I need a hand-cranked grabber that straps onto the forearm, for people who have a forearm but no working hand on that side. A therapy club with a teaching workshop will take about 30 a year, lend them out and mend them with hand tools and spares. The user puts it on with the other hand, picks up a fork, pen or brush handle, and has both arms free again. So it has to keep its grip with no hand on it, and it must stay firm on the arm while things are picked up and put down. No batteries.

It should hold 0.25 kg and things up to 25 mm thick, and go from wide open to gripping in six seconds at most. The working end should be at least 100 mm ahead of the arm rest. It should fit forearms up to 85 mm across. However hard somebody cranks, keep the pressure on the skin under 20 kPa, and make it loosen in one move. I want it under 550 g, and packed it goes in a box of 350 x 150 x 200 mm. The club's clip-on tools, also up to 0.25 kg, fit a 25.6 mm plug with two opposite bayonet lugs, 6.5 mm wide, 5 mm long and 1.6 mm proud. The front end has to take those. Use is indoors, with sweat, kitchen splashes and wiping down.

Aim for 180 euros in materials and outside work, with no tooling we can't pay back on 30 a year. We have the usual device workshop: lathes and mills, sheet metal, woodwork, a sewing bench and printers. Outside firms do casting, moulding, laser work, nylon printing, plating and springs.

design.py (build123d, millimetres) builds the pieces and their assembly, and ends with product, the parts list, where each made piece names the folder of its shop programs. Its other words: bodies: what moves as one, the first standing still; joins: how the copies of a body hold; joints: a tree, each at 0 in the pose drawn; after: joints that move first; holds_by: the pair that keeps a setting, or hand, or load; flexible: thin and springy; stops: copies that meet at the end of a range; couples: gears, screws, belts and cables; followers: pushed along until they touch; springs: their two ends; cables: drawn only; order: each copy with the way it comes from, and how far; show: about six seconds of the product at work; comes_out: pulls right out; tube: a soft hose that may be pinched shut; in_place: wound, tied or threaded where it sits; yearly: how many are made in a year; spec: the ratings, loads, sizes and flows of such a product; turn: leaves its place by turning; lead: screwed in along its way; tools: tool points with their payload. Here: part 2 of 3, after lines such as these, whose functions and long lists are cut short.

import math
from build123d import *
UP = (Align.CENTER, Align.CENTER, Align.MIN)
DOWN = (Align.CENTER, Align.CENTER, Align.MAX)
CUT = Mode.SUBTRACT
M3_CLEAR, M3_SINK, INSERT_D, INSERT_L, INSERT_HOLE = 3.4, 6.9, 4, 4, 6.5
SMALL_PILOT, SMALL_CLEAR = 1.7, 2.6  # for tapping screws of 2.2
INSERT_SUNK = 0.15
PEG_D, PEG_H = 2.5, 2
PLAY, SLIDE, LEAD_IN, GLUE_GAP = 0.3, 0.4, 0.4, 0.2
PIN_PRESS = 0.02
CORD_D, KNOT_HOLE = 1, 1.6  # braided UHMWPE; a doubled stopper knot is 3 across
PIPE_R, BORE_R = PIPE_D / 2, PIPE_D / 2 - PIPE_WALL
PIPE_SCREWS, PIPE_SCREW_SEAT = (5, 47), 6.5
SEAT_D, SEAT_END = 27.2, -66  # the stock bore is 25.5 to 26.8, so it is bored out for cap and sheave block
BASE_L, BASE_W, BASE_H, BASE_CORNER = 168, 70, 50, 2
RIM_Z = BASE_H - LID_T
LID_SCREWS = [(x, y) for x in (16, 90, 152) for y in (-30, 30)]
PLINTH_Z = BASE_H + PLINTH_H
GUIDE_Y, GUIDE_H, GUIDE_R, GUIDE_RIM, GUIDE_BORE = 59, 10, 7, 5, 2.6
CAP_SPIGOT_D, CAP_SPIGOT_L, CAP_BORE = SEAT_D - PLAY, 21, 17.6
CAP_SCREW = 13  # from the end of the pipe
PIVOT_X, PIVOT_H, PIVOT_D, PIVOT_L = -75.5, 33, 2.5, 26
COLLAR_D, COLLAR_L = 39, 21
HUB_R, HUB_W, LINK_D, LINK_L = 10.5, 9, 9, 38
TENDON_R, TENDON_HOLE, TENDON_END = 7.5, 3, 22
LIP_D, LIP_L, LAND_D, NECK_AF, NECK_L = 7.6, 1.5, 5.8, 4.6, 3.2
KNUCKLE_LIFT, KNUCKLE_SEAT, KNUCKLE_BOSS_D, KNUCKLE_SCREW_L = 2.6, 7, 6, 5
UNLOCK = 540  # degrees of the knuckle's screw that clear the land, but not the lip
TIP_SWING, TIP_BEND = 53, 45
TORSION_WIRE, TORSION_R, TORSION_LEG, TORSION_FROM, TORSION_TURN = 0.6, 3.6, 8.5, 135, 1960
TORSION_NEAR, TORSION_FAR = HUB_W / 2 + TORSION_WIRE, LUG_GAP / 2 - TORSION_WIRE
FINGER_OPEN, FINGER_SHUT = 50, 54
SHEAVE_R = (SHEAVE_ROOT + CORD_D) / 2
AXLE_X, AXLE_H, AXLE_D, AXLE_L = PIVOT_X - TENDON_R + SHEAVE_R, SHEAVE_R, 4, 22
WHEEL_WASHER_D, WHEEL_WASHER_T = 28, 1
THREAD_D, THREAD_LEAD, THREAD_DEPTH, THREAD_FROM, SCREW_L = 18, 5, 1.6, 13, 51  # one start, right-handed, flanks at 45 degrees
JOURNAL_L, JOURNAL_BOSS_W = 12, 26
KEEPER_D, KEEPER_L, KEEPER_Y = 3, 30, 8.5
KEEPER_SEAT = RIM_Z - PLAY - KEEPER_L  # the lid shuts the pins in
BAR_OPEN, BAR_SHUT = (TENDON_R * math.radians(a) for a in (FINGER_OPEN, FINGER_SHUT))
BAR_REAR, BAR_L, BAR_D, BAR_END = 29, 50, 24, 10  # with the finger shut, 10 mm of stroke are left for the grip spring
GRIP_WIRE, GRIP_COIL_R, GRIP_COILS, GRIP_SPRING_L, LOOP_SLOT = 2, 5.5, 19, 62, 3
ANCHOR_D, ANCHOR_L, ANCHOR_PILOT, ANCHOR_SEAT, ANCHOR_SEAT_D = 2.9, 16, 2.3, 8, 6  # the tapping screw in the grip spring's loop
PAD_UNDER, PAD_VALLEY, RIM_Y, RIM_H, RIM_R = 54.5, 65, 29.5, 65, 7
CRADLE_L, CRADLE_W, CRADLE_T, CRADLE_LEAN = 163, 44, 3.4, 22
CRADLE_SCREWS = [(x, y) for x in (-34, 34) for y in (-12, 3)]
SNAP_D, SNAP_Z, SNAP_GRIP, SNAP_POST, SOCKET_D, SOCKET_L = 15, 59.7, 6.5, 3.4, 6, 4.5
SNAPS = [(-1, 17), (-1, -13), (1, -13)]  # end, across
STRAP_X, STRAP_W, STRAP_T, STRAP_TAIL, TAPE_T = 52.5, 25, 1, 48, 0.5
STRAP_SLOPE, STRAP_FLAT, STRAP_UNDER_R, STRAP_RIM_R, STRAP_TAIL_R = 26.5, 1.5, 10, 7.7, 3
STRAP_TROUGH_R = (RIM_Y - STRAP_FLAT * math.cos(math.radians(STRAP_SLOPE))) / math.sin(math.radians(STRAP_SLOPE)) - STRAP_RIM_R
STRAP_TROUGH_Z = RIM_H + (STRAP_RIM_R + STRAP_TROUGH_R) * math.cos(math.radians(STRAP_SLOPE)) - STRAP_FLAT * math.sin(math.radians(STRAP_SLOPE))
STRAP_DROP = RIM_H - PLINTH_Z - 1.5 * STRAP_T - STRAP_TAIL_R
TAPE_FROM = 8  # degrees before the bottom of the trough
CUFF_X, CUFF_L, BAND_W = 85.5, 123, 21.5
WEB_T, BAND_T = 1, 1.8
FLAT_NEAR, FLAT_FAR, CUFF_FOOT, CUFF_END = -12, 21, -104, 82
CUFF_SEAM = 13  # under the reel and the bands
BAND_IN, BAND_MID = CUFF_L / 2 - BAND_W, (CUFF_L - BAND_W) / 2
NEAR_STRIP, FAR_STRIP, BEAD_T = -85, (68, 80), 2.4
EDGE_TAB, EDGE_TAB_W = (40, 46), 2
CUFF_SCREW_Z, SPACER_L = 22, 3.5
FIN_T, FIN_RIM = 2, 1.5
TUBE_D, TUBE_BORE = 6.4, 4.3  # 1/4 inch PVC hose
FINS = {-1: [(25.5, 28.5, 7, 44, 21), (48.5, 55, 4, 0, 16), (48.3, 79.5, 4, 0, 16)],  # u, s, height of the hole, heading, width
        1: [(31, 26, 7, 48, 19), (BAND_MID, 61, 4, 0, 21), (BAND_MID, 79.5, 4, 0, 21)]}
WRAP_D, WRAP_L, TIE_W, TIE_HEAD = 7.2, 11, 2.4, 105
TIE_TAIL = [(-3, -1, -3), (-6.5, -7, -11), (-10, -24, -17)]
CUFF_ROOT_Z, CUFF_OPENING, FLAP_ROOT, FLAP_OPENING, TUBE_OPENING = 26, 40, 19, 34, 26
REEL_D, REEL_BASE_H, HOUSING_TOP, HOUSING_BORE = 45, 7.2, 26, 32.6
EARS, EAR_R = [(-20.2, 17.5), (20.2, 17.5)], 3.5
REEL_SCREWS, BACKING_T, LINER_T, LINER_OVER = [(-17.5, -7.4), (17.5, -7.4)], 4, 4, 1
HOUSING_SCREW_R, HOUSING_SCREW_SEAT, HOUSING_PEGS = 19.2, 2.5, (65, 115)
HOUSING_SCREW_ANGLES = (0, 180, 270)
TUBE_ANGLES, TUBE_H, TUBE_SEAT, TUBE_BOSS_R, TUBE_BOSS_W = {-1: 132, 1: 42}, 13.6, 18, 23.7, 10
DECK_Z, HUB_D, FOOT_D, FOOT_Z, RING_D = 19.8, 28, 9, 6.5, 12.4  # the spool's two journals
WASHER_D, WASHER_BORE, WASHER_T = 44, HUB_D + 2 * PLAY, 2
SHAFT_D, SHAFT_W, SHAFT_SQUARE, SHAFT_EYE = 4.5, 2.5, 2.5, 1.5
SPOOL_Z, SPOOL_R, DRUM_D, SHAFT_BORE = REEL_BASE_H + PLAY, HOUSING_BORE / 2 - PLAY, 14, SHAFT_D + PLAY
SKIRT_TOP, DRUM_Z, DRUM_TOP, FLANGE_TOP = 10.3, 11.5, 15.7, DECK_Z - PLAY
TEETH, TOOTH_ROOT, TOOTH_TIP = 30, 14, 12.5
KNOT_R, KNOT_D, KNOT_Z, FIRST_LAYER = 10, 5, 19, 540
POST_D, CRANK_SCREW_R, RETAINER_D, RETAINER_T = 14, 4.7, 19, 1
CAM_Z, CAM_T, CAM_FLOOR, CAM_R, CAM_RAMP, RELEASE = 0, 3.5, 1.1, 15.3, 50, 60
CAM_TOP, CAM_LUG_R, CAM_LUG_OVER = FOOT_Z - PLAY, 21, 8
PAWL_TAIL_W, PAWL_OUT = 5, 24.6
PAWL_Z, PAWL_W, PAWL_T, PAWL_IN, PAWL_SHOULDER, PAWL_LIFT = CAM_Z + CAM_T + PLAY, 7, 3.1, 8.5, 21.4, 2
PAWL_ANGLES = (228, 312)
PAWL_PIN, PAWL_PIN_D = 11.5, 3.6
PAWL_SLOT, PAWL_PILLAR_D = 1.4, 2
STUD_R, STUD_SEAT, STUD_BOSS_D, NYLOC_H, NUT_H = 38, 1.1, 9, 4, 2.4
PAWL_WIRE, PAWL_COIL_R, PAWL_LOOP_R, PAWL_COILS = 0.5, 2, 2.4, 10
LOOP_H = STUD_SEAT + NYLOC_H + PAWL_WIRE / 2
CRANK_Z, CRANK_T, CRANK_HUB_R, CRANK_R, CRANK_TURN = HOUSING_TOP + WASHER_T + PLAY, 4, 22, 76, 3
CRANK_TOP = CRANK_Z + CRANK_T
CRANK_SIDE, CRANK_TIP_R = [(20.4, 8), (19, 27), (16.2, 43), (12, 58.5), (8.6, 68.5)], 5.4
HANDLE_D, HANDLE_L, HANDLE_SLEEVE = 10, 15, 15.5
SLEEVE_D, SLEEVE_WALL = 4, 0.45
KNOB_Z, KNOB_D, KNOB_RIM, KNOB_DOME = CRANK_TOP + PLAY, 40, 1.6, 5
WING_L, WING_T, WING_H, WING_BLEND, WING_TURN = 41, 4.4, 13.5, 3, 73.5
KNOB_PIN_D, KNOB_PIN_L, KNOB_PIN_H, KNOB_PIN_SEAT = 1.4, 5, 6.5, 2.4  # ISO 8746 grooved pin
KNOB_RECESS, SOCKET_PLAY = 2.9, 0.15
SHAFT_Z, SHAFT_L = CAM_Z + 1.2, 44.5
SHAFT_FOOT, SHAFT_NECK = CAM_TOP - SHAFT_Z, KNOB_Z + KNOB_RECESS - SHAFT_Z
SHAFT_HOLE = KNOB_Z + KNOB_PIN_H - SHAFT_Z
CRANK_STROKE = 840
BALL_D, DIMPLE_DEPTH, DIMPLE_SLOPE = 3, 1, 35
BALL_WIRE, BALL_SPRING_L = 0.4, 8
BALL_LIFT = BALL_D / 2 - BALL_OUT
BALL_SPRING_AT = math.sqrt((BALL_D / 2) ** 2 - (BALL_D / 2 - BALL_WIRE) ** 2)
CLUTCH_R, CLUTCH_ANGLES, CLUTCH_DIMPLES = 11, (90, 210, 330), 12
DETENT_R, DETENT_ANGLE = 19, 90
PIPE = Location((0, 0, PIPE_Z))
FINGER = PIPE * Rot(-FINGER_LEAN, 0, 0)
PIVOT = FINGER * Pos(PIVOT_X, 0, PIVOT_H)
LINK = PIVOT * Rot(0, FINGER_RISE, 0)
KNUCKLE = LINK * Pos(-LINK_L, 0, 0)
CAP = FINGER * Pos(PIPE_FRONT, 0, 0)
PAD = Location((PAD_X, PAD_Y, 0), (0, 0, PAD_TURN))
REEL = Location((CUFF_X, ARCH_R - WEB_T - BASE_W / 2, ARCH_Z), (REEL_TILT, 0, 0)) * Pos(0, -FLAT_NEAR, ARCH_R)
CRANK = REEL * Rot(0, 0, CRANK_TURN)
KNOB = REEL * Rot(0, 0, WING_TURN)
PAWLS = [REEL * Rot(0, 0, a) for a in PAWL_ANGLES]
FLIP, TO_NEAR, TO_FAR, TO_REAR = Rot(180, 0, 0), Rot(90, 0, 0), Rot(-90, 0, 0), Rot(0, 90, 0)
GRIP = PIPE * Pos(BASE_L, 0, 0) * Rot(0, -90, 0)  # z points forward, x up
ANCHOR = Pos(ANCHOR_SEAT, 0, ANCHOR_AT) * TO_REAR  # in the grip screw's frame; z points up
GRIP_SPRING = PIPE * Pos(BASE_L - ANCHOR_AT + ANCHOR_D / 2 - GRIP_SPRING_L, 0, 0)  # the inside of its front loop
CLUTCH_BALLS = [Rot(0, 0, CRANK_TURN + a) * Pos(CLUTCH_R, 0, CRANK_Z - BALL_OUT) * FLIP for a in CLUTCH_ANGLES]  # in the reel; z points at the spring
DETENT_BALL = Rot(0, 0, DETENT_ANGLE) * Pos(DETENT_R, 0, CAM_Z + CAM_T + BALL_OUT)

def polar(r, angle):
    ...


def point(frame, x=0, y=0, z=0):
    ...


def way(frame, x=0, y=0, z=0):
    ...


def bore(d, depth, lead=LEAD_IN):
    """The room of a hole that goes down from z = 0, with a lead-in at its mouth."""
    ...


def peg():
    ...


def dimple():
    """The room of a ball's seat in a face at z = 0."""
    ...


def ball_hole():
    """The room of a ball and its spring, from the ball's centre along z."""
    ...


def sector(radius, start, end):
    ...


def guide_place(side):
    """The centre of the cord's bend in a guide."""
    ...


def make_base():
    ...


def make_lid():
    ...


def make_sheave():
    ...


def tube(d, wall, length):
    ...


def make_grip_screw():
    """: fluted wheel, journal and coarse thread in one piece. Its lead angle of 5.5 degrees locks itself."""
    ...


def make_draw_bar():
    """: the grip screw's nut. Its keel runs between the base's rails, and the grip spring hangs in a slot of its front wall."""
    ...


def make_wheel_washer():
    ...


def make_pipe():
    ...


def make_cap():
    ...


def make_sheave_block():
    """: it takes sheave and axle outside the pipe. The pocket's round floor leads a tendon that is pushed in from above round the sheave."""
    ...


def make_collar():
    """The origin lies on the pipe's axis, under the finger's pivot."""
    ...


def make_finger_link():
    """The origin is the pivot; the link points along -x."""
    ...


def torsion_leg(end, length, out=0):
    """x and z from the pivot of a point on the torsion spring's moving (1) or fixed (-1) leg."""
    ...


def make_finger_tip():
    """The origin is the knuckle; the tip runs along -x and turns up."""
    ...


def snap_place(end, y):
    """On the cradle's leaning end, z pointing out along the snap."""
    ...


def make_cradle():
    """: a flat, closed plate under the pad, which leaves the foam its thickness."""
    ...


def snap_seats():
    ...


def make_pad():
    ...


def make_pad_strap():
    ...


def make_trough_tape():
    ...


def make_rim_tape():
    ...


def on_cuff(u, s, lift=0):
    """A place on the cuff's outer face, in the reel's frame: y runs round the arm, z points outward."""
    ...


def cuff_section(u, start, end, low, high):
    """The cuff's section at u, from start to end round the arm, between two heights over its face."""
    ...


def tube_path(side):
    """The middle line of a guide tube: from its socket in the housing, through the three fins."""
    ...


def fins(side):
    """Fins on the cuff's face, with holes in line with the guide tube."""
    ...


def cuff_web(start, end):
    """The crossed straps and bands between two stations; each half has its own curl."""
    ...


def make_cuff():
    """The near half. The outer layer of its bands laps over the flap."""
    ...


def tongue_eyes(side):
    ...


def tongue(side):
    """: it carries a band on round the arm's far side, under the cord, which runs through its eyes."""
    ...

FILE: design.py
def make_cuff_flap():
    """The far half, which the cord curls round the arm."""
    with BuildPart() as flap:
        add(cuff_web(CUFF_SEAM, CUFF_END))
        loft([cuff_section(side * BAND_IN, *FAR_STRIP, -WEB_T, 0) for side in (-1, 1)], ruled=True)  # far strip
        extrude(cuff_section(CUFF_L / 2, *EDGE_TAB, -WEB_T, 0), EDGE_TAB_W, dir=(1, 0, 0))  # tab on the rear edge
        for side in (-1, 1):
            add(fins(side))
            add(tongue(side))
        with Locations(*EARS):
            Cylinder(M3_CLEAR / 2, 4, mode=CUT)
    return flap.part


def guide_tube(side):
    with BuildPart() as hose:
        path = Wire(tube_path(side))
        with BuildSketch(Plane(path @ 0, z_dir=path % 0)):
            Circle(TUBE_D / 2)
            Circle(TUBE_BORE / 2, mode=CUT)
        sweep(path=path)
    return hose.part


def make_front_guide_tube():
    return guide_tube(-1)


def make_rear_guide_tube():
    return guide_tube(1)


def tube_end(side, along=1):
    """A place on a guide tube, z pointing toward its free end."""
    path = tube_path(side)[1]
    return Location(Plane(path @ along, z_dir=path % along))


def tie_place():
    path = tube_path(1)[1]
    return tube_end(1, path.param_at_point(on_cuff(*FINS[1][2][:3]).position) + (FIN_T + TIE_W + 5) / 2 / path.length)


def make_tube_wrap():
    return tube(WRAP_D, (WRAP_D - TUBE_D) / 2, WRAP_L)


def make_cable_tie():
    """It keeps the longer tube from slipping back through its fin."""
    place = tie_place()
    head = point(place, *polar(TUBE_D / 2 + 1.4, TIE_HEAD))
    with BuildPart() as tie:
        with Locations(place):
            Cylinder(TUBE_D / 2 + 0.8, TIE_W)
            with Locations(Rot(0, 0, TIE_HEAD) * Pos(TUBE_D / 2 + 1.4, 0)):
                Box(2.6, 3.6, TIE_W + 0.6)
            Cylinder(TUBE_D / 2, TIE_W + 1, mode=CUT)
        with BuildLine() as tail:
            Spline(head, *[head + step for step in TIE_TAIL])
        with BuildSketch(Plane(head, z_dir=tail.line % 0)):
            Rectangle(1.2, 1.2)
        sweep()
    return tie.part


def make_band_spacer():
    with BuildPart() as spacer:
        Cylinder(3.5, 1, align=UP)
        Cylinder(2.7, SPACER_L, align=UP)
        Cylinder(M3_CLEAR / 2, SPACER_L, align=UP, mode=CUT)
    return spacer.part


def backing_outline(over=0):
    with BuildSketch(mode=Mode.PRIVATE) as plan:
        (far_x, far_y), (near_x, near_y) = EARS[1], REEL_SCREWS[1]
        outline = [(near_x + 4.5, near_y - 4.4), (near_x + 4.5, near_y + 3), (near_x - 1, 3), (far_x + 4, far_y - 3), (far_x + 4, far_y + 3.6)]
        corners = Polygon(*outline, *[(-x, y) for x, y in outline[::-1]], align=None)
        fillet(corners.vertices(), 2.5)
        if over:
            offset(amount=over)
    return plan.sketch


def make_liner():
    """: foam that covers the backing plate and its screws toward the arm."""
    with BuildPart() as liner:
        extrude(backing_outline(LINER_OVER), LINER_T)
    return liner.part


def make_backing_plate():
    """: it clamps the cuff under the reel."""
    with BuildPart() as plate:
        extrude(backing_outline(), -BACKING_T)
        chamfer(plate.edges().group_by(Axis.Z)[0], 0.6)
        with Locations(*EARS):
            add(bore(INSERT_D, BACKING_T, 0.2), mode=CUT)
        with Locations(*[Pos(x, y, -BACKING_T) * FLIP for x, y in REEL_SCREWS]):
            add(bore(M3_CLEAR, BACKING_T, (M3_SINK - M3_CLEAR) / 2), mode=CUT)
    return plate.part


# ---------------------------------------------------------------- reel

def make_reel_base():
    with BuildPart() as base:
        with BuildSketch():
            Circle(REEL_D / 2)
            with Locations(*EARS):
                Circle(EAR_R)
            x, y = EARS[1]
            Polygon((-REEL_D / 2, 0), (REEL_D / 2, 0), (x + EAR_R, y), (x, y + EAR_R), (0, REEL_D / 2), (-x, y + EAR_R), (-x - EAR_R, y), align=None)
        extrude(amount=REEL_BASE_H)
        Cylinder(RING_D / 2, SKIRT_TOP - 0.2, align=UP)  # the spool's lower bearing
        with Locations((0, 0, SKIRT_TOP - 0.2)):
            add(bore(FOOT_D + PLAY, SKIRT_TOP, 0.3), mode=CUT)
        with BuildSketch():  # the cam goes in from below; the ends of the room for its lug stop the knob
            Circle(CAM_R + PLAY)
            add(sector(CAM_LUG_R + PLAY, DETENT_ANGLE - RELEASE - CAM_LUG_OVER, DETENT_ANGLE + RELEASE + CAM_LUG_OVER))
        extrude(amount=PAWL_Z, mode=CUT)
        with BuildSketch(Plane.XY.offset(PAWL_Z)):  # guides for the whole length of the pawls
            for angle in PAWL_ANGLES:
                with Locations(Rot(0, 0, angle) * Pos(PAWL_IN - PAWL_LIFT - 0.2, 0)):
                    Rectangle(PAWL_OUT, PAWL_W + PLAY, align=(Align.MIN, Align.CENTER))
        extrude(amount=REEL_BASE_H, mode=CUT)
        with Locations(DETENT_BALL):
            add(ball_hole(), mode=CUT)
        with Locations(*EARS):
            Cylinder(M3_CLEAR / 2, REEL_BASE_H, align=UP, mode=CUT)
        with Locations(*[Pos(x, y, 0) * FLIP for x, y in REEL_SCREWS]):
            add(bore(INSERT_D, REEL_BASE_H - 1.4, 0.2), mode=CUT)
        with Locations(*[polar(HOUSING_SCREW_R, a) for a in HOUSING_SCREW_ANGLES]):
            Cylinder(SMALL_CLEAR / 2, REEL_BASE_H, align=UP, mode=CUT)
            Cylinder(2.3, HOUSING_SCREW_SEAT, align=UP, mode=CUT)
        with Locations(*[(*polar(HOUSING_SCREW_R, a), REEL_BASE_H) for a in HOUSING_PEGS]):
            add(peg())
    return base.part


def make_reel_housing():
    with BuildPart() as housing:
        with BuildSketch(Plane.XY.offset(REEL_BASE_H)):
            Circle(REEL_D / 2)
        extrude(amount=HOUSING_TOP - REEL_BASE_H)
        chamfer(housing.edges().sort_by(Axis.Z)[-1], LEAD_IN)
        for angle in TUBE_ANGLES.values():  # bosses for the tubes
            with BuildSketch(Plane(Rot(0, 0, angle) * TO_NEAR)):
                low, high = TUBE_H - TUBE_BOSS_W / 2, TUBE_H + TUBE_BOSS_W / 2
                Polygon((TUBE_SEAT, low), (TUBE_BOSS_R, low), (TUBE_BOSS_R, high), (TUBE_SEAT, high + TUBE_BOSS_R - TUBE_SEAT), align=None)
            extrude(amount=TUBE_BOSS_W / 2, both=True)
        with Locations(Pos(0, 0, REEL_BASE_H) * FLIP):
            add(bore(HOUSING_BORE, DECK_Z - REEL_BASE_H), mode=CUT)
        with Locations(Pos(0, 0, DECK_Z) * FLIP):  # the spool's upper bearing
            add(bore(HUB_D + PLAY, HOUSING_TOP - DECK_Z), mode=CUT)
        with Locations(DETENT_BALL):
            add(ball_hole(), mode=CUT)
        with Locations(*[Rot(0, 0, a) * Pos(TUBE_BOSS_R, 0, TUBE_H) * TO_REAR for a in TUBE_ANGLES.values()]):
            add(bore(TUBE_D + 0.1, TUBE_BOSS_R - TUBE_SEAT), mode=CUT)
            Cylinder(TUBE_BORE / 2, 12, align=DOWN, mode=CUT)
        with Locations(*[Pos(*polar(HOUSING_SCREW_R, a), REEL_BASE_H) * FLIP for a in HOUSING_SCREW_ANGLES]):
            add(bore(SMALL_PILOT, 10, 0.3), mode=CUT)
        with Locations(*[Pos(*polar(HOUSING_SCREW_R, a), REEL_BASE_H) * FLIP for a in HOUSING_PEGS]):
            add(bore(PEG_D + PLAY, PEG_H + 0.6, 0.3), mode=CUT)
    return housing.part


def make_spool():
    """: foot, skirt with inside ratchet teeth, drum, hub with the clutch's balls, and the post on which the crank slips."""
    pitch, hub_top = 360 / TEETH, CRANK_Z - PLAY
    with BuildPart() as spool:
        with BuildSketch(Plane.XZ):
            inner, foot, drum, hub, post = SHAFT_BORE / 2, FOOT_D / 2, DRUM_D / 2, HUB_D / 2, POST_D / 2
            Polygon((inner, FOOT_Z), (foot - LEAD_IN, FOOT_Z), (foot, FOOT_Z + LEAD_IN), (foot, SPOOL_Z), (SPOOL_R - LEAD_IN, SPOOL_Z), (SPOOL_R, SPOOL_Z + LEAD_IN),
                    (SPOOL_R, DRUM_Z), (drum + 0.3, DRUM_Z), (drum, DRUM_Z + 0.3), (drum, DRUM_TOP - 0.3), (drum + 0.3, DRUM_TOP), (SPOOL_R, DRUM_TOP),
                    (SPOOL_R, FLANGE_TOP - LEAD_IN), (SPOOL_R - LEAD_IN, FLANGE_TOP), (hub, FLANGE_TOP), (hub, hub_top - LEAD_IN), (hub - LEAD_IN, hub_top),
                    (post, hub_top), (post, CRANK_TOP - 0.3), (post - 0.3, CRANK_TOP), (inner, CRANK_TOP), align=None)
        revolve(axis=Axis.Z)
        with BuildSketch(Plane.XY.offset(SPOOL_Z)):  # ratchet: it clicks clockwise, and the steep flanks hold it against the cord
            Polygon(*[polar(r, (k + 0.5) * pitch) for k in range(TEETH) for r in (TOOTH_TIP, TOOTH_ROOT)], align=None)
            Circle(foot, mode=CUT)
        extrude(amount=SKIRT_TOP - SPOOL_Z, mode=CUT)
        with Locations(*CLUTCH_BALLS):
            add(ball_hole(), mode=CUT)
        with Locations((0, 0, CRANK_TOP)):
            with PolarLocations(CRANK_SCREW_R, 2, 45 + CRANK_TURN):
                add(bore(SMALL_PILOT, 10, 0.3), mode=CUT)
        with Locations(*[(*polar(KNOT_R, a), KNOT_Z) for a in TUBE_ANGLES.values()]):  # each cord's knot and tail lie deep in a pocket of the hub
            Cylinder(KNOT_D / 2, hub_top - KNOT_Z, align=UP, mode=CUT)
        with Locations(*[Pos(*polar(KNOT_R, a), DRUM_TOP) * FLIP for a in TUBE_ANGLES.values()]):
            add(bore(KNOT_HOLE, KNOT_Z - DRUM_TOP, 0.8), mode=CUT)
    return spool.part


def make_pawl():
    """It slides along x; its two teeth stand up into the ratchet, and its pin reaches down into the cam."""
    pitch = 360 / TEETH
    with BuildPart() as piece:
        with BuildSketch(Plane.XY.offset(PAWL_Z)):
            with Locations((PAWL_IN, 0)):
                Rectangle(PAWL_SHOULDER - PAWL_IN, PAWL_W, align=(Align.MIN, Align.CENTER))
                Rectangle(PAWL_OUT - PAWL_IN, PAWL_TAIL_W, align=(Align.MIN, Align.CENTER))
        extrude(amount=PAWL_T)
        with BuildSketch(Plane.XY.offset(PAWL_Z + PAWL_T)):  # teeth, a degree clear of the steep flanks
            teeth = [polar(r - 0.25, k * pitch / 2 + 1) for k in (-1, 1) for r in (TOOTH_TIP, TOOTH_ROOT)]
            Polygon((PAWL_IN, -PAWL_W / 2), (TOOTH_TIP - 1, -PAWL_W / 2), *teeth, (TOOTH_TIP - 0.4, PAWL_W / 2), (PAWL_IN, PAWL_W / 2), align=None)
        extrude(amount=SKIRT_TOP - PLAY - PAWL_Z - PAWL_T)
        with Locations((PAWL_PIN, 0, PAWL_Z)):
            Cylinder(PAWL_PIN_D / 2, CAM_T - CAM_FLOOR, align=DOWN)
        with BuildSketch(Plane.XY.offset(LOOP_H)):  # slot round the pillar for the spring's loop
            with Locations((PAWL_OUT, 0)):
                Rectangle(2 * (PAWL_OUT - PAWL_SHOULDER), PAWL_W)
            with Locations((PAWL_OUT - PAWL_PILLAR_D / 2 - 0.1, 0)):
                Circle(PAWL_PILLAR_D / 2, mode=CUT)
        extrude(amount=PAWL_SLOT / 2, both=True, mode=CUT)
    return piece.part


def make_release_cam():
    """: turned clockwise, the rim of its pocket draws both pawls in and ends in a dwell. The detent's ball rides on the lug."""
    half = PAWL_PIN_D / 2 + SLIDE
    outer, inner = PAWL_PIN + PAWL_PIN_D / 2 + PLAY, PAWL_PIN + PAWL_PIN_D / 2 - PAWL_LIFT
    with BuildSketch(mode=Mode.PRIVATE) as lobe:
        with BuildLine():
            ramp = Spline(*[polar(outer - (outer - inner) * k / 4, CAM_RAMP * k / 4) for k in range(5)])
            corner = TangentArc((outer, 0), (outer - half, -half), tangent=(0, -1))
            Polyline(ramp @ 1, (FOOT_D / 2, -half), corner @ 1)
        make_face()
    with BuildPart() as cam:
        with BuildSketch(Plane.XY.offset(CAM_Z)):
            Circle(CAM_R)
            add(sector(CAM_LUG_R, DETENT_ANGLE - CAM_LUG_OVER, DETENT_ANGLE + RELEASE + CAM_LUG_OVER))
        extrude(amount=CAM_T)
        with BuildSketch(Plane.XY.offset(CAM_Z + CAM_FLOOR)):
            Circle(inner)
            with Locations(*[Rot(0, 0, a) for a in PAWL_ANGLES]):
                add(lobe.sketch)
        extrude(amount=CAM_T, mode=CUT)
        with Locations((0, 0, CAM_Z)):
            Cylinder(FOOT_D / 2, CAM_TOP - CAM_Z, align=UP)
        chamfer(cam.edges().sort_by(Axis.Z)[-1], LEAD_IN)
        with Locations(*[(*polar(DETENT_R, DETENT_ANGLE + a), CAM_Z + CAM_T) for a in (0, RELEASE)]):  # locked and released
            add(dimple(), mode=CUT)
        with BuildSketch(Plane.XY.offset(SHAFT_Z)):  # socket for the shaft's flats
            Circle((SHAFT_D + SOCKET_PLAY) / 2)
            Rectangle(2 * SHAFT_D, SHAFT_W + SOCKET_PLAY, rotation=WING_TURN, mode=Mode.INTERSECT)
        extrude(amount=SKIRT_TOP, mode=CUT)
    return cam.part


def make_release_shaft():
    """Round where it runs in spool and retainer; two flats at each end carry the knob's torque."""
    with BuildPart() as shaft:
        Cylinder(SHAFT_D / 2, SHAFT_L, align=UP)
        for start, end, turn in ((0, SHAFT_FOOT, 0), (SHAFT_NECK, SHAFT_L, 0), (SHAFT_L - SHAFT_SQUARE, SHAFT_L, 90)):
            with BuildSketch(Plane.XY.offset(start)):
                Circle(SHAFT_D)
                Rectangle(3 * SHAFT_D, SHAFT_W, rotation=turn, mode=CUT)
            extrude(amount=end - start, mode=CUT)
        with Locations((0, 0, SHAFT_L)):
            Cylinder(SHAFT_EYE / 2, SHAFT_SQUARE, align=DOWN, mode=CUT)
        with Locations(Pos(0, 0, SHAFT_HOLE) * TO_FAR):
            Cylinder(KNOB_PIN_D / 2, SHAFT_W, mode=CUT)
    return shaft.part


def make_thrust_washer():
    return tube(WASHER_D, (WASHER_D - WASHER_BORE) / 2, WASHER_T)


def make_crank():
    """The arm points along +y."""
    with BuildPart() as crank:
        with BuildSketch(Plane.XY.offset(CRANK_Z)):
            x, y = polar(CRANK_TIP_R, 20)
            with BuildLine():
                for side in (-1, 1):
                    Spline(*[(side * u, v) for u, v in (*CRANK_SIDE, (x, CRANK_R + y))])
                ThreePointArc((x, CRANK_R + y), (0, CRANK_R + CRANK_TIP_R), (-x, CRANK_R + y))
                Line((-CRANK_SIDE[0][0], CRANK_SIDE[0][1]), CRANK_SIDE[0])
            make_face()
            Circle(CRANK_HUB_R)
        extrude(amount=CRANK_T)
        with Locations(Pos(0, 0, CRANK_Z) * FLIP):  # it turns on the spool's post, and drives it by the balls in these dimples
            add(bore(POST_D + PLAY, CRANK_T), mode=CUT)
            with PolarLocations(CLUTCH_R, CLUTCH_DIMPLES):
                add(dimple(), mode=CUT)
        with Locations((0, CRANK_R, CRANK_Z)):  # boss under the handle
            Cone(3.6, CRANK_TIP_R - 0.4, 2.5, align=DOWN)
        with Locations((0, CRANK_R, CRANK_TOP)):
            add(bore(INSERT_D, CRANK_T + 1.5, 0.2), mode=CUT)
    return crank.part


def make_retainer():
    """: it holds the crank down on the clutch's balls."""
    with BuildPart() as retainer:
        with BuildSketch():
            Circle(RETAINER_D / 2)
            Circle(SHAFT_BORE / 2, mode=CUT)
            with PolarLocations(CRANK_SCREW_R, 2):
                Circle(SMALL_CLEAR / 2, mode=CUT)
        extrude(amount=RETAINER_T)
    return retainer.part


def make_handle():
    with BuildPart() as handle:
        with BuildSketch():
            Circle(HANDLE_D / 2)
            Circle((SLEEVE_D + PLAY) / 2, mode=CUT)
        extrude(amount=HANDLE_L)
        chamfer([e for e in handle.edges().filter_by(GeomType.CIRCLE) if e.radius > SLEEVE_D or e.arc_center.Z < 1], 0.3)
    return handle.part


def make_handle_sleeve():
    return tube(SLEEVE_D, SLEEVE_WALL, HANDLE_SLEEVE)


def make_knob():
    """The wing lies along x."""
    with BuildPart() as knob:
        with BuildSketch(Plane.XZ):  # domed disc
            with BuildLine():
                Polyline((0, KNOB_DOME), (0, 0), (KNOB_D / 2, 0), (KNOB_D / 2, KNOB_RIM))
                TangentArc((0, KNOB_DOME), (KNOB_D / 2, KNOB_RIM), tangent=(1, 0))
            make_face()
        revolve(axis=Axis.Z)
        with BuildSketch():  # wing
            SlotOverall(WING_L, WING_T)
        extrude(amount=WING_H)
        fillet(knob.edges().group_by(Axis.Z)[-1], 0.5)
        with BuildPart():  # blend at the wing's foot, which follows the dome
            sphere = ((KNOB_D / 2) ** 2 + (KNOB_DOME - KNOB_RIM) ** 2) / (2 * (KNOB_DOME - KNOB_RIM))
            with BuildSketch(Plane.YZ):
                with Locations((0, KNOB_DOME - 1)):
                    Rectangle(WING_T + 2 * WING_BLEND, WING_BLEND + 0.5, align=(Align.CENTER, Align.MIN))
                with Locations(*[(side * (WING_T / 2 + WING_BLEND - 0.02), KNOB_DOME + WING_BLEND - 0.25) for side in (-1, 1)]):
                    Circle(WING_BLEND, mode=CUT)
            revolve(axis=Axis((0, 0, KNOB_DOME - sphere), (0, 1, 0)))
            Cylinder(KNOB_D / 2 - 0.2, WING_H, align=UP, mode=Mode.INTERSECT)
        Cone(RETAINER_D / 2 + 2, CRANK_SCREW_R + 2.2, KNOB_RECESS, align=UP, mode=CUT)  # room for the retainer and its screws
        with BuildSketch():  # socket for the shaft's flats
            Circle((SHAFT_D + SOCKET_PLAY) / 2)
            Rectangle(2 * SHAFT_D, SHAFT_W + SOCKET_PLAY, mode=Mode.INTERSECT)
        extrude(amount=SHAFT_Z + SHAFT_L - SHAFT_SQUARE + PLAY - KNOB_Z, mode=CUT)
        Box(SHAFT_W + SOCKET_PLAY, SHAFT_W + SOCKET_PLAY, WING_H, align=UP, mode=CUT)
        with Locations(Pos(0, KNOB_PIN_SEAT, KNOB_PIN_H) * TO_FAR):  # cross pin and the seat of its head
            Cylinder((KNOB_PIN_D - PIN_PRESS) / 2, KNOB_PIN_L + 2, align=DOWN, mode=CUT)
            Cylinder(1.5, 3, align=UP, mode=CUT)
    return knob.part


# ---------------------------------------------------------------- bought parts

def pan_screw(d, length, head_d, head_h, tip=0):
    """ISO 7045, or with a pointed tip a tapping screw; both with a cross recess."""
    with BuildPart() as screw:
        with BuildSketch(Plane.XZ):
            with BuildLine():
                end = [(0.1 * d, -length), (d / 2, tip - length)] if tip else [(0.38 * d, -length), (d / 2, 0.12 * d - length)]
                Polyline((0.26 * head_d, head_h), (0, head_h), (0, -length), *end, (d / 2, 0), (head_d / 2, 0), (head_d / 2, 0.42 * head_h))
                RadiusArc((0.26 * head_d, head_h), (head_d / 2, 0.42 * head_h), 0.4 * head_d)
            make_face()
        revolve(axis=Axis.Z)
        for plane in (Plane.XZ, Plane.YZ):
            with BuildSketch(plane):
                Polygon((-0.1 * head_d, 0.3 * head_h), (0.1 * head_d, 0.3 * head_h), (0.31 * head_d, head_h), (-0.31 * head_d, head_h), align=None)
            extrude(amount=0.065 * head_d, both=True, mode=CUT)
    return screw.part

def socket_screw(outline, top, key):
    with BuildPart() as screw:
        with BuildSketch(Plane.XZ):
            Polygon(*outline, align=None)
        revolve(axis=Axis.Z)
        with BuildSketch(Plane.XY.offset(top)):
            RegularPolygon(key / 2, 6, major_radius=False)
        extrude(amount=-1.1, mode=CUT)
    return screw.part


def make_countersunk_screw(length):
    return socket_screw([(0, 0), (0, -length), (1.2, -length), (1.5, 0.3 - length), (1.5, -1.86), (3.36, 0)], 0, 2)


def make_button_screw(length):
    return socket_screw([(0, 1.65), (0, -length), (1.15, -length), (1.5, 0.35 - length), (1.5, 0), (2.85, 0), (2.85, 0.3), (2.3, 1.05), (1.3, 1.65)], 1.65, 2)


def make_nut(height=NUT_H):
    with BuildPart() as nut:
        with BuildSketch():
            RegularPolygon(2.75, 6, major_radius=False)
        extrude(amount=NUT_H)
        with BuildSketch(Plane.XZ):
            Polygon((0, 0), (2.7, 0), (3.3, 0.45), (3.3, NUT_H - 0.45), (2.7, NUT_H), (0, NUT_H), align=None)
        revolve(axis=Axis.Z, mode=Mode.INTERSECT)
        if height > NUT_H:
            with Locations((0, 0, NUT_H)):
                Cone(2.6, 2.3, height - NUT_H, align=UP)
        Cylinder(1.5, height, align=UP, mode=CUT)
    return nut.part


def make_insert(d, length):
    with BuildPart() as insert:
        Cylinder((d + 1) / 2, length, align=DOWN)
        Cylinder(d / 2, length, align=DOWN, mode=CUT)
    return insert.part


def make_dowel(d, length):
    with BuildPart() as dowel:
        Cylinder(d / 2, length, align=UP)
        chamfer(dowel.edges().filter_by(GeomType.CIRCLE), d / 10)
    return dowel.part


def make_knob_pin():
    with BuildPart() as pin:
        with BuildSketch(Plane.XZ):
            with BuildLine():
                Polyline((0, 1), (0, -KNOB_PIN_L), (KNOB_PIN_D / 2 - 0.15, -KNOB_PIN_L), (KNOB_PIN_D / 2, 0.4 - KNOB_PIN_L), (KNOB_PIN_D / 2, 0), (1.3, 0))
                TangentArc((0, 1), (1.3, 0), tangent=(1, 0))
            make_face()
        revolve(axis=Axis.Z)
    return pin.part


def make_ball():
    with BuildPart() as ball:
        Sphere(BALL_D / 2)
    return ball.part


def make_ball_spring():
    return tube(BALL_D, BALL_WIRE, BALL_SPRING_L)


def make_snap_cap():
    """Domed cap on z = 0; its post passes the pad, and its bead catches in the socket."""
    with BuildPart() as cap:
        with BuildSketch(Plane.XZ):
            with BuildLine():
                post, neck = SNAP_POST / 2, -SNAP_GRIP - 1.2
                Polyline((0, 2.2), (0, neck - 2.4), (post - 0.4, neck - 2.4), (post + 0.35, neck - 0.8), (post, neck), (post, 0), (SNAP_D / 2, 0), (SNAP_D / 2, 0.9))
                TangentArc((0, 2.2), (SNAP_D / 2, 0.9), tangent=(1, 0))
            make_face()
        revolve(axis=Axis.Z)
    return cap.part


def make_snap_socket():
    with BuildPart() as socket:
        with BuildSketch(Plane.XZ):
            lip = SNAP_POST / 2 + 0.03
            Polygon((lip + 0.4, 0), (lip, -0.5), (lip, -1.2), (lip + 0.6, -1.9), (lip + 0.6, -SOCKET_L), (SOCKET_D / 2, -SOCKET_L), (SOCKET_D / 2, 0), align=None)
        revolve(axis=Axis.Z)
    return socket.part


def wire(points, d):
    line, count = Edge.make_spline(points), len(points) // 6
    with BuildPart() as spring:
        with BuildSketch(Plane(line @ 0, z_dir=line % 0)):
            Circle(d / 2)
        sweep(path=Wire([line.trim(k / count, (k + 1) / count) for k in range(count)]))
    return spring.part


def extension_spring(d, coil_r, loop_r, coils, length):
    """Along x, length inside its loops, which lie in the plane z = 0."""
    centre = loop_r - d / 2
    start, steps = centre + loop_r + d, 8 * coils - 2
    hook = [(centre + x, y, 0) for x, y in (polar(loop_r, a) for a in range(30, 301, 30))] + [(centre + 0.9 * loop_r, -0.8 * coil_r, -0.2 * coil_r)]
    turns = [(start + (length - 2 * start) * k / steps, *polar(coil_r, 225 + 45 * k)) for k in range(steps + 1)]
    return wire([*hook, *turns, *[(length - x, -y, z) for x, y, z in hook[::-1]]], d)


PAWL_HOOK = PAWL_OUT - PAWL_PILLAR_D - 0.1
PAWL_SPRING_L = STUD_R + 1.5 - PAWL_HOOK


def make_pawl_spring():
    return extension_spring(PAWL_WIRE, PAWL_COIL_R, PAWL_LOOP_R, PAWL_COILS, PAWL_SPRING_L)


def make_grip_spring():
    """: it lies between draw bar and tendon, and its stretch up to the bar's rear stop limits the grip."""
    return extension_spring(GRIP_WIRE, GRIP_COIL_R, GRIP_COIL_R, GRIP_COILS, GRIP_SPRING_L)


def make_finger_spring():
    """About y; one leg bears on the hub's peg, the other on the far lug's."""
    near, far, steps = TORSION_NEAR, TORSION_FAR, TORSION_TURN // 45
    coil = [(polar(TORSION_R, TORSION_FROM - TORSION_TURN * k / steps), near + (far - near) * k / steps) for k in range(steps + 1)]
    moving, fixed = ([(torsion_leg(end, TORSION_LEG * k / 4), y) for k in (1, 2, 3, 4)] for end, y in ((1, near), (-1, far)))
    return wire([(x, y, z) for (x, z), y in (*moving[::-1], *coil, *fixed)], TORSION_WIRE)


if __name__ == "__main__":
    screw_m3 = {length: pan_screw(3, length, 5.6, 2.4) for length in (5, 8, 10, 12, 20)}
    crank_screw, housing_screw = pan_screw(2.2, 9.5, 4.2, 1.8, 1.8), pan_screw(2.2, 13, 4.2, 1.8, 1.8)
    insert, spacer, keeper_pin = make_insert(3, INSERT_L), make_band_spacer(), make_dowel(KEEPER_D, KEEPER_L)
    ball, ball_spring = make_ball(), make_ball_spring()
    strap, tape, snap_cap, snap_socket = make_pad_strap(), make_trough_tape(), make_snap_cap(), make_snap_socket()
    stud, nyloc, nut, pawl, pawl_spring = make_button_screw(10), make_nut(NYLOC_H), make_nut(), make_pawl(), make_pawl_spring()
    reel_screw, cradle_screw = make_countersunk_screw(10), make_countersunk_screw(8)
    cuff_screws = [Pos(CUFF_X + u, -BASE_W / 2, CUFF_SCREW_Z) * TO_NEAR for u in (-BAND_MID, BAND_MID)]
    across = Rot(0, 0, 90)
    trough = [PAD * Pos(x, 0, STRAP_TROUGH_Z) * Rot(0, 0, -90) for x in (-STRAP_X, STRAP_X)]
    assembly = Compound(children=[
        Location() * make_base(),  # Base-1
        Location() * make_lid(),  # Lid-1
        *[Pos(x, y, BASE_H) * screw_m3[8] for x, y in LID_SCREWS],  # Lid screw
        *[Pos(x, y, RIM_Z) * insert for x, y in LID_SCREWS],  # Insert
        *[place * insert for place in cuff_screws],  # Insert
        *[PAD * Pos(x, y, PLINTH_Z) * insert for x, y in CRADLE_SCREWS],  # Insert
        *[PIPE * Pos(x, 0, INSERT_SUNK - PIPE_R) * FLIP * insert for x in PIPE_SCREWS],  # Insert
        FINGER * Pos(PIVOT_X, 0, INSERT_SUNK - (SEAT_D - PLAY) / 2) * FLIP * insert,  # Insert-15
        CAP * Pos(CAP_SCREW, 0, CAP_SPIGOT_D / 2 - INSERT_SUNK) * insert,  # Insert-16
        *[REEL * Pos(x, y, -WEB_T) * insert for x, y in EARS],  # Insert
        *[REEL * Pos(x, y, 0) * FLIP * insert for x, y in REEL_SCREWS],  # Insert
        CRANK * Pos(0, CRANK_R, CRANK_TOP) * insert,  # Insert-21
        GRIP * make_grip_screw(),  # Grip screw-1
        GRIP * Pos(0, 0, -WHEEL_WASHER_T) * make_wheel_washer(),  # Wheel washer-1
        *[Pos(BASE_L - JOURNAL_L / 2, y, KEEPER_SEAT) * keeper_pin for y in (-KEEPER_Y, KEEPER_Y)],  # Keeper pin
        GRIP * make_draw_bar(),  # Draw bar-1
        GRIP_SPRING * make_grip_spring(),  # Grip spring-1
        GRIP * ANCHOR * pan_screw(ANCHOR_D, ANCHOR_L, 5.5, 2.4, 2.3),  # Anchor screw-1
        PIPE * make_pipe(),  # Pipe-1
        *[Pos(x, 0, PIPE_SCREW_SEAT) * FLIP * screw_m3[8] for x in PIPE_SCREWS],  # Pipe screw
        CAP * make_cap(),  # Cap-1
        CAP * Pos(CAP_SCREW, 0, PIPE_R) * screw_m3[8],  # Pipe screw-3
        FINGER * make_sheave_block(),  # Sheave block-1
        FINGER * Pos(AXLE_X, 0, AXLE_H) * TO_NEAR * make_sheave(),  # Sheave-1
        FINGER * Pos(AXLE_X, AXLE_L / 2, AXLE_H) * TO_NEAR * make_dowel(AXLE_D, AXLE_L),  # Axle-1
        FINGER * Pos(PIVOT_X, 0, 0) * make_collar(),  # Collar-1
        FINGER * Pos(PIVOT_X, 0, -COLLAR_D / 2) * FLIP * screw_m3[10],  # Collar screw-1
        PIVOT * Pos(0, PIVOT_L / 2, 0) * TO_NEAR * make_dowel(PIVOT_D, PIVOT_L),  # Pivot pin-1
        PIVOT * make_finger_spring(),  # Finger spring-1
        LINK * make_finger_link(),  # Finger link-1
        KNUCKLE * Rot(0, 0, TIP_SWING) * make_finger_tip(),  # Finger tip-1
        KNUCKLE * Pos(0, 0, KNUCKLE_SEAT) * make_insert(3, 3),  # Knuckle insert-1
        KNUCKLE * Pos(0, 0, NECK_AF / 2 + KNUCKLE_SCREW_L) * screw_m3[KNUCKLE_SCREW_L],  # Knuckle screw-1
        PAD * make_cradle(),  # Cradle-1
        *[PAD * Pos(x, y, PLINTH_Z + CRADLE_T) * cradle_screw for x, y in CRADLE_SCREWS],  # Cradle screw
        PAD * make_pad(),  # Pad-1
        *[PAD * snap_place(*snap) * snap_socket for snap in SNAPS],  # Snap socket
        *[PAD * seat * snap_cap for seat in snap_seats()],  # Snap cap
        *[PAD * Rot(0, 0, a) * Pos(-STRAP_X, -STRAP_TAIL, PLINTH_Z) * across * strap for a in (0, 180)],  # Pad strap
        *[place * Rot(0, TAPE_FROM, 0) * Pos(0, 0, STRAP_T / 2 - STRAP_TROUGH_R) * tape for place in trough],  # Trough tape
        PAD * Pos(-STRAP_X, -RIM_Y - STRAP_RIM_R - STRAP_T / 2, RIM_H - STRAP_DROP) * across * Rot(0, -90, 0) * make_rim_tape(),  # Rim tape-1
        REEL * make_cuff(),  # Cuff-1
        REEL * make_cuff_flap(),  # Cuff flap-1
        *[place * Pos(0, 0, BAND_T) * spacer for place in cuff_screws],  # Band spacer
        *[place * Pos(0, 0, BAND_T + SPACER_L) * screw_m3[10] for place in cuff_screws],  # Cuff screw
        REEL * make_front_guide_tube(),  # Front guide tube-1
        REEL * make_rear_guide_tube(),  # Rear guide tube-1
        REEL * tube_end(1) * Pos(0, 0, -WRAP_L) * make_tube_wrap(),  # Tube wrap-1
        REEL * make_cable_tie(),  # Cable tie-1
        REEL * Pos(0, 0, -WEB_T) * make_backing_plate(),  # Backing plate-1
        REEL * Pos(0, 0, -WEB_T - BACKING_T - LINER_T) * make_liner(),  # Liner-1
        REEL * make_reel_base(),  # Reel base-1
        *[REEL * Pos(x, y, REEL_BASE_H) * screw_m3[12] for x, y in EARS],  # Ear screw
        *[REEL * Pos(x, y, -WEB_T - BACKING_T) * FLIP * reel_screw for x, y in REEL_SCREWS],  # Backing screw
        REEL * make_reel_housing(),  # Reel housing-1
        *[REEL * Pos(*polar(HOUSING_SCREW_R, a), HOUSING_SCREW_SEAT) * FLIP * housing_screw for a in HOUSING_SCREW_ANGLES],  # Housing screw
        REEL * make_spool(),  # Spool-1
        *[REEL * place * ball for place in (*CLUTCH_BALLS, DETENT_BALL)],  # Ball
        *[REEL * place * Pos(0, 0, BALL_SPRING_AT) * ball_spring for place in CLUTCH_BALLS],  # Ball spring
        REEL * DETENT_BALL * Pos(0, 0, BALL_SPRING_AT) * ball_spring,  # Detent spring-1
        REEL * make_release_cam(),  # Release cam-1
        KNOB * Pos(0, 0, SHAFT_Z) * make_release_shaft(),  # Release shaft-1
        *[place * pawl for place in PAWLS],  # Pawl
        *[place * Pos(PAWL_HOOK, 0, LOOP_H) * pawl_spring for place in PAWLS],  # Pawl spring
        *[place * Pos(STUD_R, 0, -WEB_T) * FLIP * stud for place in PAWLS],  # Spring stud
        *[place * Pos(STUD_R, 0, STUD_SEAT) * Rot(0, 0, 30) * nyloc for place in PAWLS],  # Stud lock nut
        *[place * Pos(STUD_R, 0, LOOP_H + PAWL_WIRE / 2) * Rot(0, 0, 30) * nut for place in PAWLS],  # Stud nut
        REEL * Pos(0, 0, HOUSING_TOP) * make_thrust_washer(),  # Thrust washer-1
        CRANK * make_crank(),  # Crank-1
        CRANK * Pos(0, 0, CRANK_TOP) * Rot(0, 0, 45) * make_retainer(),  # Retainer-1
        *[CRANK * Pos(*polar(CRANK_SCREW_R, a), CRANK_TOP + RETAINER_T) * crank_screw for a in (45, 225)],  # Crank screw
        CRANK * Pos(0, CRANK_R, CRANK_TOP) * make_handle_sleeve(),  # Handle sleeve-1
        CRANK * Pos(0, CRANK_R, CRANK_TOP + 0.2) * make_handle(),  # Handle-1
        CRANK * Pos(0, CRANK_R, CRANK_TOP + HANDLE_SLEEVE) * screw_m3[20],  # Handle screw-1
        KNOB * Pos(0, 0, KNOB_Z) * make_knob(),  # Knob-1
        KNOB * Pos(0, KNOB_PIN_SEAT, KNOB_Z + KNOB_PIN_H) * TO_FAR * make_knob_pin(),  # Knob pin-1
    ])


def copies(name, *numbers):
    return [f"{name}-{n}" for n in numbers]


def made(name, material, finish, **more):
    return {name: {"folder": name.lower().replace(" ", "_"), "material": material, "finish": finish, **more}}


def hinge(name, on, moves, frame, axis, **more):
    return {"name": name, "type": "hinge", "on": on, "moves": moves, "at": frame.position, "axis": way(frame, *axis), **more}


def put(names, frame=Location(), axis=(0, 0, 1), travel=20):
    return {"put": [names] if isinstance(names, str) else names, "from": way(frame, *axis), "travel": travel}


def leg_tip(end, y):
    x, z = torsion_leg(end, TORSION_LEG)
    return point(PIVOT, x, y, z)


def wrap(body, frame, radius, angles):
    """A cord's points round a sheave, in the order of the angles."""
    turn = math.copysign(1, angles[-1] - angles[0])
    return [[body, point(frame, *polar(radius, a)), way(frame, *polar(turn, a + 90))] for a in angles]


def winding(side):
    """From its knot down to the drum, and two layers round it."""
    socket, first, second = REEL * Rot(0, 0, TUBE_ANGLES[side]), (DRUM_D + CORD_D) / 2, (DRUM_D + 3 * CORD_D) / 2
    start, end = math.degrees(math.acos(first / KNOT_R)), 3 * 360 - math.degrees(math.acos(second / TUBE_SEAT))
    top, low = DRUM_TOP - 0.8, DRUM_Z + 0.8
    points = [["spool", point(socket, KNOT_R, 0, z), way(socket, 0, 0, -1)] for z in (KNOT_Z + 2, DRUM_TOP)]
    for k in range(13):
        points += wrap("spool", socket * Pos(0, 0, top + (low - top) * k / 12), first, (start + FIRST_LAYER * k / 12,))
    for k in range(1, 10):
        points += wrap("spool", socket * Pos(0, 0, low + (TUBE_H - low) * k / 9), second, (start + FIRST_LAYER + (end - start - FIRST_LAYER) * k / 9,))
    return [*points, ["cuff", point(socket, TUBE_SEAT, 0, TUBE_H), way(socket, 1)]]


def cord(side):
    """From the drum through its tube, down the tongue and round the base's guide. The two cords are tied together between the guides, so that both bands pull alike."""
    path, tube_body = tube_path(side)[1], "front tube" if side < 0 else "rear tube"
    return [*winding(side),
            *[[tube_body if k % 4 else "flap", point(REEL, *(path @ (k / 16))), way(REEL, *(path % (k / 16)))] for k in range(1, 17)],
            *[["flap", point(REEL * eye), way(REEL * eye, 0, 0, 1)] for eye in tongue_eyes(side)],
            *wrap("base", guide_place(side), GUIDE_R, (180, 225, 270) if side < 0 else (0, -45, -90)),
            ["base", (CUFF_X, GUIDE_Y, GUIDE_H - GUIDE_R), (-side, 0, 0)]]


def tendon():
    """From its knot on the grip spring, along the pipe, round the sheave, and up the hub's groove to its second knot."""
    return [*[["draw bar", point(GRIP_SPRING, -GRIP_WIRE - ahead), FRONT] for ahead in (0, 5)],
            *wrap("base", FINGER * Pos(AXLE_X, 0, AXLE_H) * TO_NEAR, SHEAVE_R, (270, 225, 180)),
            ["base", point(PIVOT, -TENDON_R, 0, -2), way(FINGER, 0, 0, 1)],
            *wrap("finger", LINK * TO_NEAR, TENDON_R, (180 - TENDON_END + 8, 180 - TENDON_END + 4)),
            *[["finger", point(LINK * TO_NEAR, *polar(TENDON_R + 0.3, 180 - TENDON_END), -y), way(LINK, 0, 1)] for y in (1.2, HUB_W / 2 + 1)]]


CURLING = {"flap": ("Cuff flap-1", on_cuff(0, FLAP_ROOT, -WEB_T / 2), FLAP_OPENING),  # what bends, where, and how far
           **{name: (copy, Pos(*polar(TUBE_BOSS_R, TUBE_ANGLES[side]), TUBE_H), TUBE_OPENING)
              for side, name, copy in ((-1, "front tube", "Front guide tube-1"), (1, "rear tube", "Rear guide tube-1"))}}
BALLS = {f"ball {n}": (body, REEL * place, seat) for n, (body, place, seat) in
         enumerate([*[("spool", place, "Crank-1") for place in CLUTCH_BALLS], ("cuff", DETENT_BALL, "Release cam-1")], 1)}
GRIP_RATIO = THREAD_LEAD / 360
WHITE, BLACK = "#eeeae4 plastic", "#141416 plastic"
STAINLESS = {"material": "stainless steel 304", "finish": "stainless steel"}
DOWNWARD, FRONT, REAR, NEAR, FAR = (0, 0, -1), (-1, 0, 0), (1, 0, 0), (0, -1, 0), (0, 1, 0)

product = {
    "name": "Forearm-worn grabber with hand crank",
    "yearly": 30,
    "pieces": {
        **{k: v for name in ("Base", "Lid", "Collar", "Finger link", "Finger tip", "Grip screw", "Sheave block", "Cradle", "Reel base", "Reel housing", "Crank", "Handle", "Knob")
           for k, v in made(name, "PETG", WHITE).items()},
        **{k: v for name in ("Spool", "Release cam", "Pawl", "Draw bar") for k, v in made(name, "PA12", WHITE).items()},
        **made("Cap", "PETG", "#2a1470 plastic"),
        **made("Pipe", "PVC", "#f0e8e4 plastic"),
        **made("Cuff", "PA12", BLACK, flexible=True),
        **made("Cuff flap", "PA12", BLACK, flexible=True),
        **made("Backing plate", "PETG", BLACK),
        **made("Band spacer", "PETG", BLACK),
        **made("Pad", "foam", "#2f3524 foam"),
        **made("Liner", "foam", "#141416 foam"),
        # Straps and tapes are webbing with a smooth polyurethane coat, which wipes clean
        **made("Pad strap", "fabric", "#232a1c plastic"),
        **made("Trough tape", "fabric", "#c9b88c plastic"),
        **made("Rim tape", "fabric", "#c9b88c plastic"),
        **made("Sheave", "acetal (POM)", WHITE),
        **made("Thrust washer", "acetal (POM)", WHITE),
        **made("Wheel washer", "acetal (POM)", WHITE),
        **made("Retainer", "stainless steel 304", "stainless steel"),
        **made("Handle sleeve", "brass C260", "brass"),
        **made("Release shaft", "brass C360", "brass"),
        **{name: {"bought": "clear PVC hose 6.4 x 4.3", "material": "PVC", "finish": "clear", "tube": TUBE_D, "flexible": True, "grams": 2.4} for name in ("Front guide tube", "Rear guide tube")},
        "Pawl spring": {"bought": "extension spring 0.5 x 4.5, 10 coils, free length 14.5, 0.85 N/mm", **STAINLESS, "flexible": True},
        "Ball spring": {"bought": "compression spring 0.4 x 3, 9 coils, free length 11, 1.4 N/mm", **STAINLESS},
        "Detent spring": {"bought": "compression spring 0.4 x 3, 6 coils, free length 11, 2.1 N/mm", **STAINLESS},
        "Grip spring": {"bought": "extension spring 2 x 13, 19 coils, free length 62, initial tension 33 N, 5.7 N/mm", **STAINLESS},
        "Finger spring": {"bought": "torsion spring 0.6 x 7.8, 5.4 coils, 0.17 N mm a degree, wound up by 112 degrees", **STAINLESS, "flexible": True},
        "Snap cap": {"bought": "press snap 15 mm, cap with long post", "material": "brass C260", "finish": "chrome"},
        "Snap socket": {"bought": "press snap 15 mm, flush socket", "material": "brass C260", "finish": "chrome"},
        "Tube wrap": {"bought": "heat-shrink sleeve 7 x 11", "material": "HDPE", "finish": "#e6dcc0 plastic", "flexible": True},
        "Cable tie": {"bought": "cable tie 2.4 x 60", "material": "PA6", "finish": BLACK, "flexible": True},
        "Pivot pin": {"bought": "hinge pin 2.5 x 26, knurled at one end", "material": "stainless steel 304", "finish": "stainless steel"},
        "Spring stud": {"bought": "ISO7380 M3x10", **STAINLESS},
        "Knob pin": {"bought": "grooved pin with round head, ISO 8746 1.4 x 5", **STAINLESS},
        **{name: {"bought": size, **({} if size.startswith("INSERT") else STAINLESS)} for name, size in {
            "Ball": "BALL 3", "Insert": "INSERT M3x4", "Knuckle insert": "INSERT M3x3",
            "Lid screw": "ISO7045 M3x8", "Collar screw": "ISO7045 M3x10", "Cradle screw": "ISO10642 M3x8", "Cuff screw": "ISO7045 M3x10",
            "Ear screw": "ISO7045 M3x12", "Knuckle screw": "ISO7045 M3x5", "Handle screw": "ISO7045 M3x20",
            "Backing screw": "ISO10642 M3x10",
            "Pipe screw": "ISO7045 M3x8", "Housing screw": "TAPPING 2.2x13", "Crank screw": "TAPPING 2.2x9.5", "Anchor screw": "TAPPING 2.9x16",
            "Stud lock nut": "ISO10511 M3", "Stud nut": "ISO4032 M3",
            "Keeper pin": "ISO2338 3x30", "Axle": "ISO2338 4x22"}.items()},
    },
    "bodies": {
        "base": ["Base-1"],
        "cuff": ["Cuff-1", "Backing plate-1", "Liner-1", "Reel base-1", "Reel housing-1", "Thrust washer-1", "Detent spring-1",
                 *copies("Insert", 17, 18, 19, 20), *copies("Housing screw", 1, 2, 3),
                 *[c for name in ("Ear screw", "Backing screw", "Pawl spring", "Spring stud", "Stud lock nut", "Stud nut") for c in copies(name, 1, 2)]],
        "flap": ["Cuff flap-1"],
        "front tube": ["Front guide tube-1"],
        "rear tube": ["Rear guide tube-1", "Tube wrap-1", "Cable tie-1"],
        "spool": ["Spool-1", "Retainer-1", *copies("Crank screw", 1, 2), *copies("Ball spring", 1, 2, 3)],
        "crank": ["Crank-1", "Insert-21", "Handle sleeve-1", "Handle screw-1"],
        "handle": ["Handle-1"],
        "release": ["Knob-1", "Knob pin-1", "Release shaft-1", "Release cam-1"],
        "front pawl": ["Pawl-1"],
        "rear pawl": ["Pawl-2"],
        **{name: [f"Ball-{n}"] for n, name in enumerate(BALLS, 1)},
        "grip": ["Grip screw-1"],
        "draw bar": ["Draw bar-1", "Grip spring-1", "Anchor screw-1"],
        "finger": ["Finger link-1"],
        "tip": ["Finger tip-1", "Knuckle insert-1"],
        "lock screw": ["Knuckle screw-1"],
        "sheave": ["Sheave-1"],
    },
    "joins": [
        # The knurled inserts are melted in with a hot iron, not pressed cold
        *[[f"Insert-{n}", host, "press"] for host, numbers in {"Base-1": range(1, 9), "Lid-1": range(9, 13), "Pipe-1": (13, 14), "Sheave block-1": (15,), "Cap-1": (16,),
                                                              "Backing plate-1": (17, 18), "Reel base-1": (19, 20), "Crank-1": (21,)}.items() for n in numbers],
        ["Knuckle insert-1", "Finger tip-1", "press"], ["Pivot pin-1", "Collar-1", "press"], ["Knob pin-1", "Knob-1", "press"],
        ["Liner-1", "Backing plate-1", "glue"],
        ["Release shaft-1", "Release cam-1", "glue"], ["Cuff flap-1", "Cuff-1", "glue"],
        ["Front guide tube-1", "Reel housing-1", "glue"], ["Rear guide tube-1", "Reel housing-1", "glue"],
        ["Tube wrap-1", "Rear guide tube-1", "crimp"],  # shrunk on by heat
        ["Cable tie-1", "Rear guide tube-1", "tie"],
        *[[f"Snap socket-{n}", "Cradle-1", "glue"] for n in (1, 2, 3)],
        *[[f"Snap cap-{n}", f"Snap socket-{n}", "snap"] for n in (1, 2, 3)],
        *[[f"Pad strap-{n}", "Pad-1", "tie"] for n in (1, 2)],  # closed on itself round pad and cradle, by hook-and-loop sewn to its ends
        *[[f"Trough tape-{n}", f"Pad strap-{n}", "glue"] for n in (1, 2)], ["Rim tape-1", "Pad strap-1", "glue"],
    ],
    "joints": [
        hinge("cuff", "base", "cuff", Pos(CUFF_X, -(BASE_W + BAND_T) / 2, CUFF_ROOT_Z), REAR, range=[0, CUFF_OPENING], flexes="Cuff-1"),
        *[hinge(name, "cuff", name, REEL * root, FRONT, range=[-opening, 0], flexes=copy) for name, (copy, root, opening) in CURLING.items()],
        hinge("release", "cuff", "release", REEL, DOWNWARD, range=[0, RELEASE], holds_by=["Ball-4", "Release cam-1"]),
        hinge("crank", "cuff", "spool", REEL, DOWNWARD, range=[-CRANK_STROKE, 0], holds_by=["Pawl-1", "Spool-1"]),
        hinge("clutch", "spool", "crank", REEL, DOWNWARD, holds_by=["Ball-1", "Crank-1"]),
        hinge("handle", "crank", "handle", CRANK * Pos(0, CRANK_R, CRANK_TOP + HANDLE_L / 2), DOWNWARD),
        *[{"name": name, "type": "slide", "on": "cuff", "moves": name, "at": point(place, TOOTH_ROOT, 0, LOOP_H), "axis": way(place, -1), "range": [0, PAWL_LIFT]}
          for name, place in zip(("front pawl", "rear pawl"), PAWLS)],
        *[{"name": name, "type": "slide", "on": body, "moves": name, "at": place.position, "axis": way(place, 0, 0, 1), "range": [0, BALL_LIFT]} for name, (body, place, _) in BALLS.items()],
        # The grip spring stays closed while the finger moves. Once that bears, the bar runs on to its rear stop and stretches the spring; the ranges end before this
        hinge("grip", "base", "grip", GRIP, (0, 0, 1), range=[-BAR_OPEN / GRIP_RATIO, BAR_SHUT / GRIP_RATIO], holds_by=["Grip screw-1", "Draw bar-1"]),
        {"name": "draw bar", "type": "slide", "on": "base", "moves": "draw bar", "at": point(GRIP, 0, 0, BAR_REAR), "axis": REAR, "range": [-BAR_OPEN, BAR_SHUT]},
        hinge("finger", "base", "finger", PIVOT, NEAR, range=[-FINGER_OPEN, FINGER_SHUT]),
        # Unlocked, the tip is pulled off the hexagon as far as the lip, turned by a sixth or more, and pushed home
        {"name": "knuckle", "type": "turn-slide", "on": "finger", "moves": "tip", "at": KNUCKLE.position, "axis": way(KNUCKLE, *FRONT),
         "range": {"slide": [0, KNUCKLE_LIFT], "turn": [-180, 180]}, "holds_by": ["Knuckle screw-1", "Finger link-1"], "after": {"lock screw": UNLOCK, "knuckle.slide": KNUCKLE_LIFT}},
        {"name": "lock screw", "type": "screw", "on": "tip", "moves": "lock screw", "at": KNUCKLE.position, "axis": way(KNUCKLE, 0, 0, 1), "pitch": 0.5, "range": [0, 10 * 360], "comes_out": True},
        hinge("sheave", "base", "sheave", FINGER * Pos(AXLE_X, 0, AXLE_H), NEAR),
    ],
    "stops": [
        {"joint": "draw bar", "at": -BAR_OPEN, "between": ["Draw bar-1", "Base-1"]},
        {"joint": "finger", "at": FINGER_SHUT, "between": ["Finger tip-1", "Pipe-1"]},
        {"joint": "knuckle.slide", "at": 0, "between": ["Finger tip-1", "Finger link-1"]},
        {"joint": "knuckle.slide", "at": KNUCKLE_LIFT, "between": ["Knuckle screw-1", "Finger link-1"]},
        *[{"joint": "release", "at": at, "between": ["Release cam-1", "Reel base-1"]} for at in (0, RELEASE)],
    ],
    # Two and a third turns of the crank take in 117 mm of each cord, which is the tongues' way to the guides. Open, the cuff takes a forearm of 95 mm.
    # The finger has a drive of its own: 2.7 turns of the grip screw move the draw bar by 13.6 mm
    "couples": [
        {"follows": "cuff", "drive": "crank", "ratio": -CUFF_OPENING / CRANK_STROKE, "cable": True},
        *[{"follows": name, "drive": "crank", "ratio": opening / CRANK_STROKE, "cable": True} for name, (_, _, opening) in CURLING.items()],
        {"follows": "draw bar", "drive": "grip", "ratio": GRIP_RATIO, "between": ["Draw bar-1", "Grip screw-1"]},
        {"follows": "finger", "drive": "draw bar", "ratio": FINGER_SHUT / BAR_SHUT, "cable": True},
    ],
    "followers": [
        *[{"joint": name, "between": [f"Pawl-{n}", "Spool-1", "Release cam-1"], "toward": -1} for n, name in enumerate(("front pawl", "rear pawl"), 1)],
        *[{"joint": name, "between": [f"Ball-{n}", seat], "toward": -1} for n, (name, (_, _, seat)) in enumerate(BALLS.items(), 1)],
    ],
    "springs": [
        *[{"copy": f"Pawl spring-{n}", "from": [name, point(place, PAWL_HOOK, 0, LOOP_H)], "to": ["cuff", point(place, PAWL_HOOK + PAWL_SPRING_L, 0, LOOP_H)]}
          for n, name, place in zip((1, 2), ("front pawl", "rear pawl"), PAWLS)],
        *[{"copy": f"Ball spring-{n}" if body == "spool" else "Detent spring-1", "from": [name, point(place, 0, 0, BALL_SPRING_AT)], "to": [body, point(place, 0, 0, BALL_SPRING_AT + BALL_SPRING_L)]}
          for n, (name, (body, place, _)) in enumerate(BALLS.items(), 1)],
        {"copy": "Finger spring-1", "from": ["finger", leg_tip(1, TORSION_NEAR)], "to": ["base", leg_tip(-1, TORSION_FAR)]},
    ],
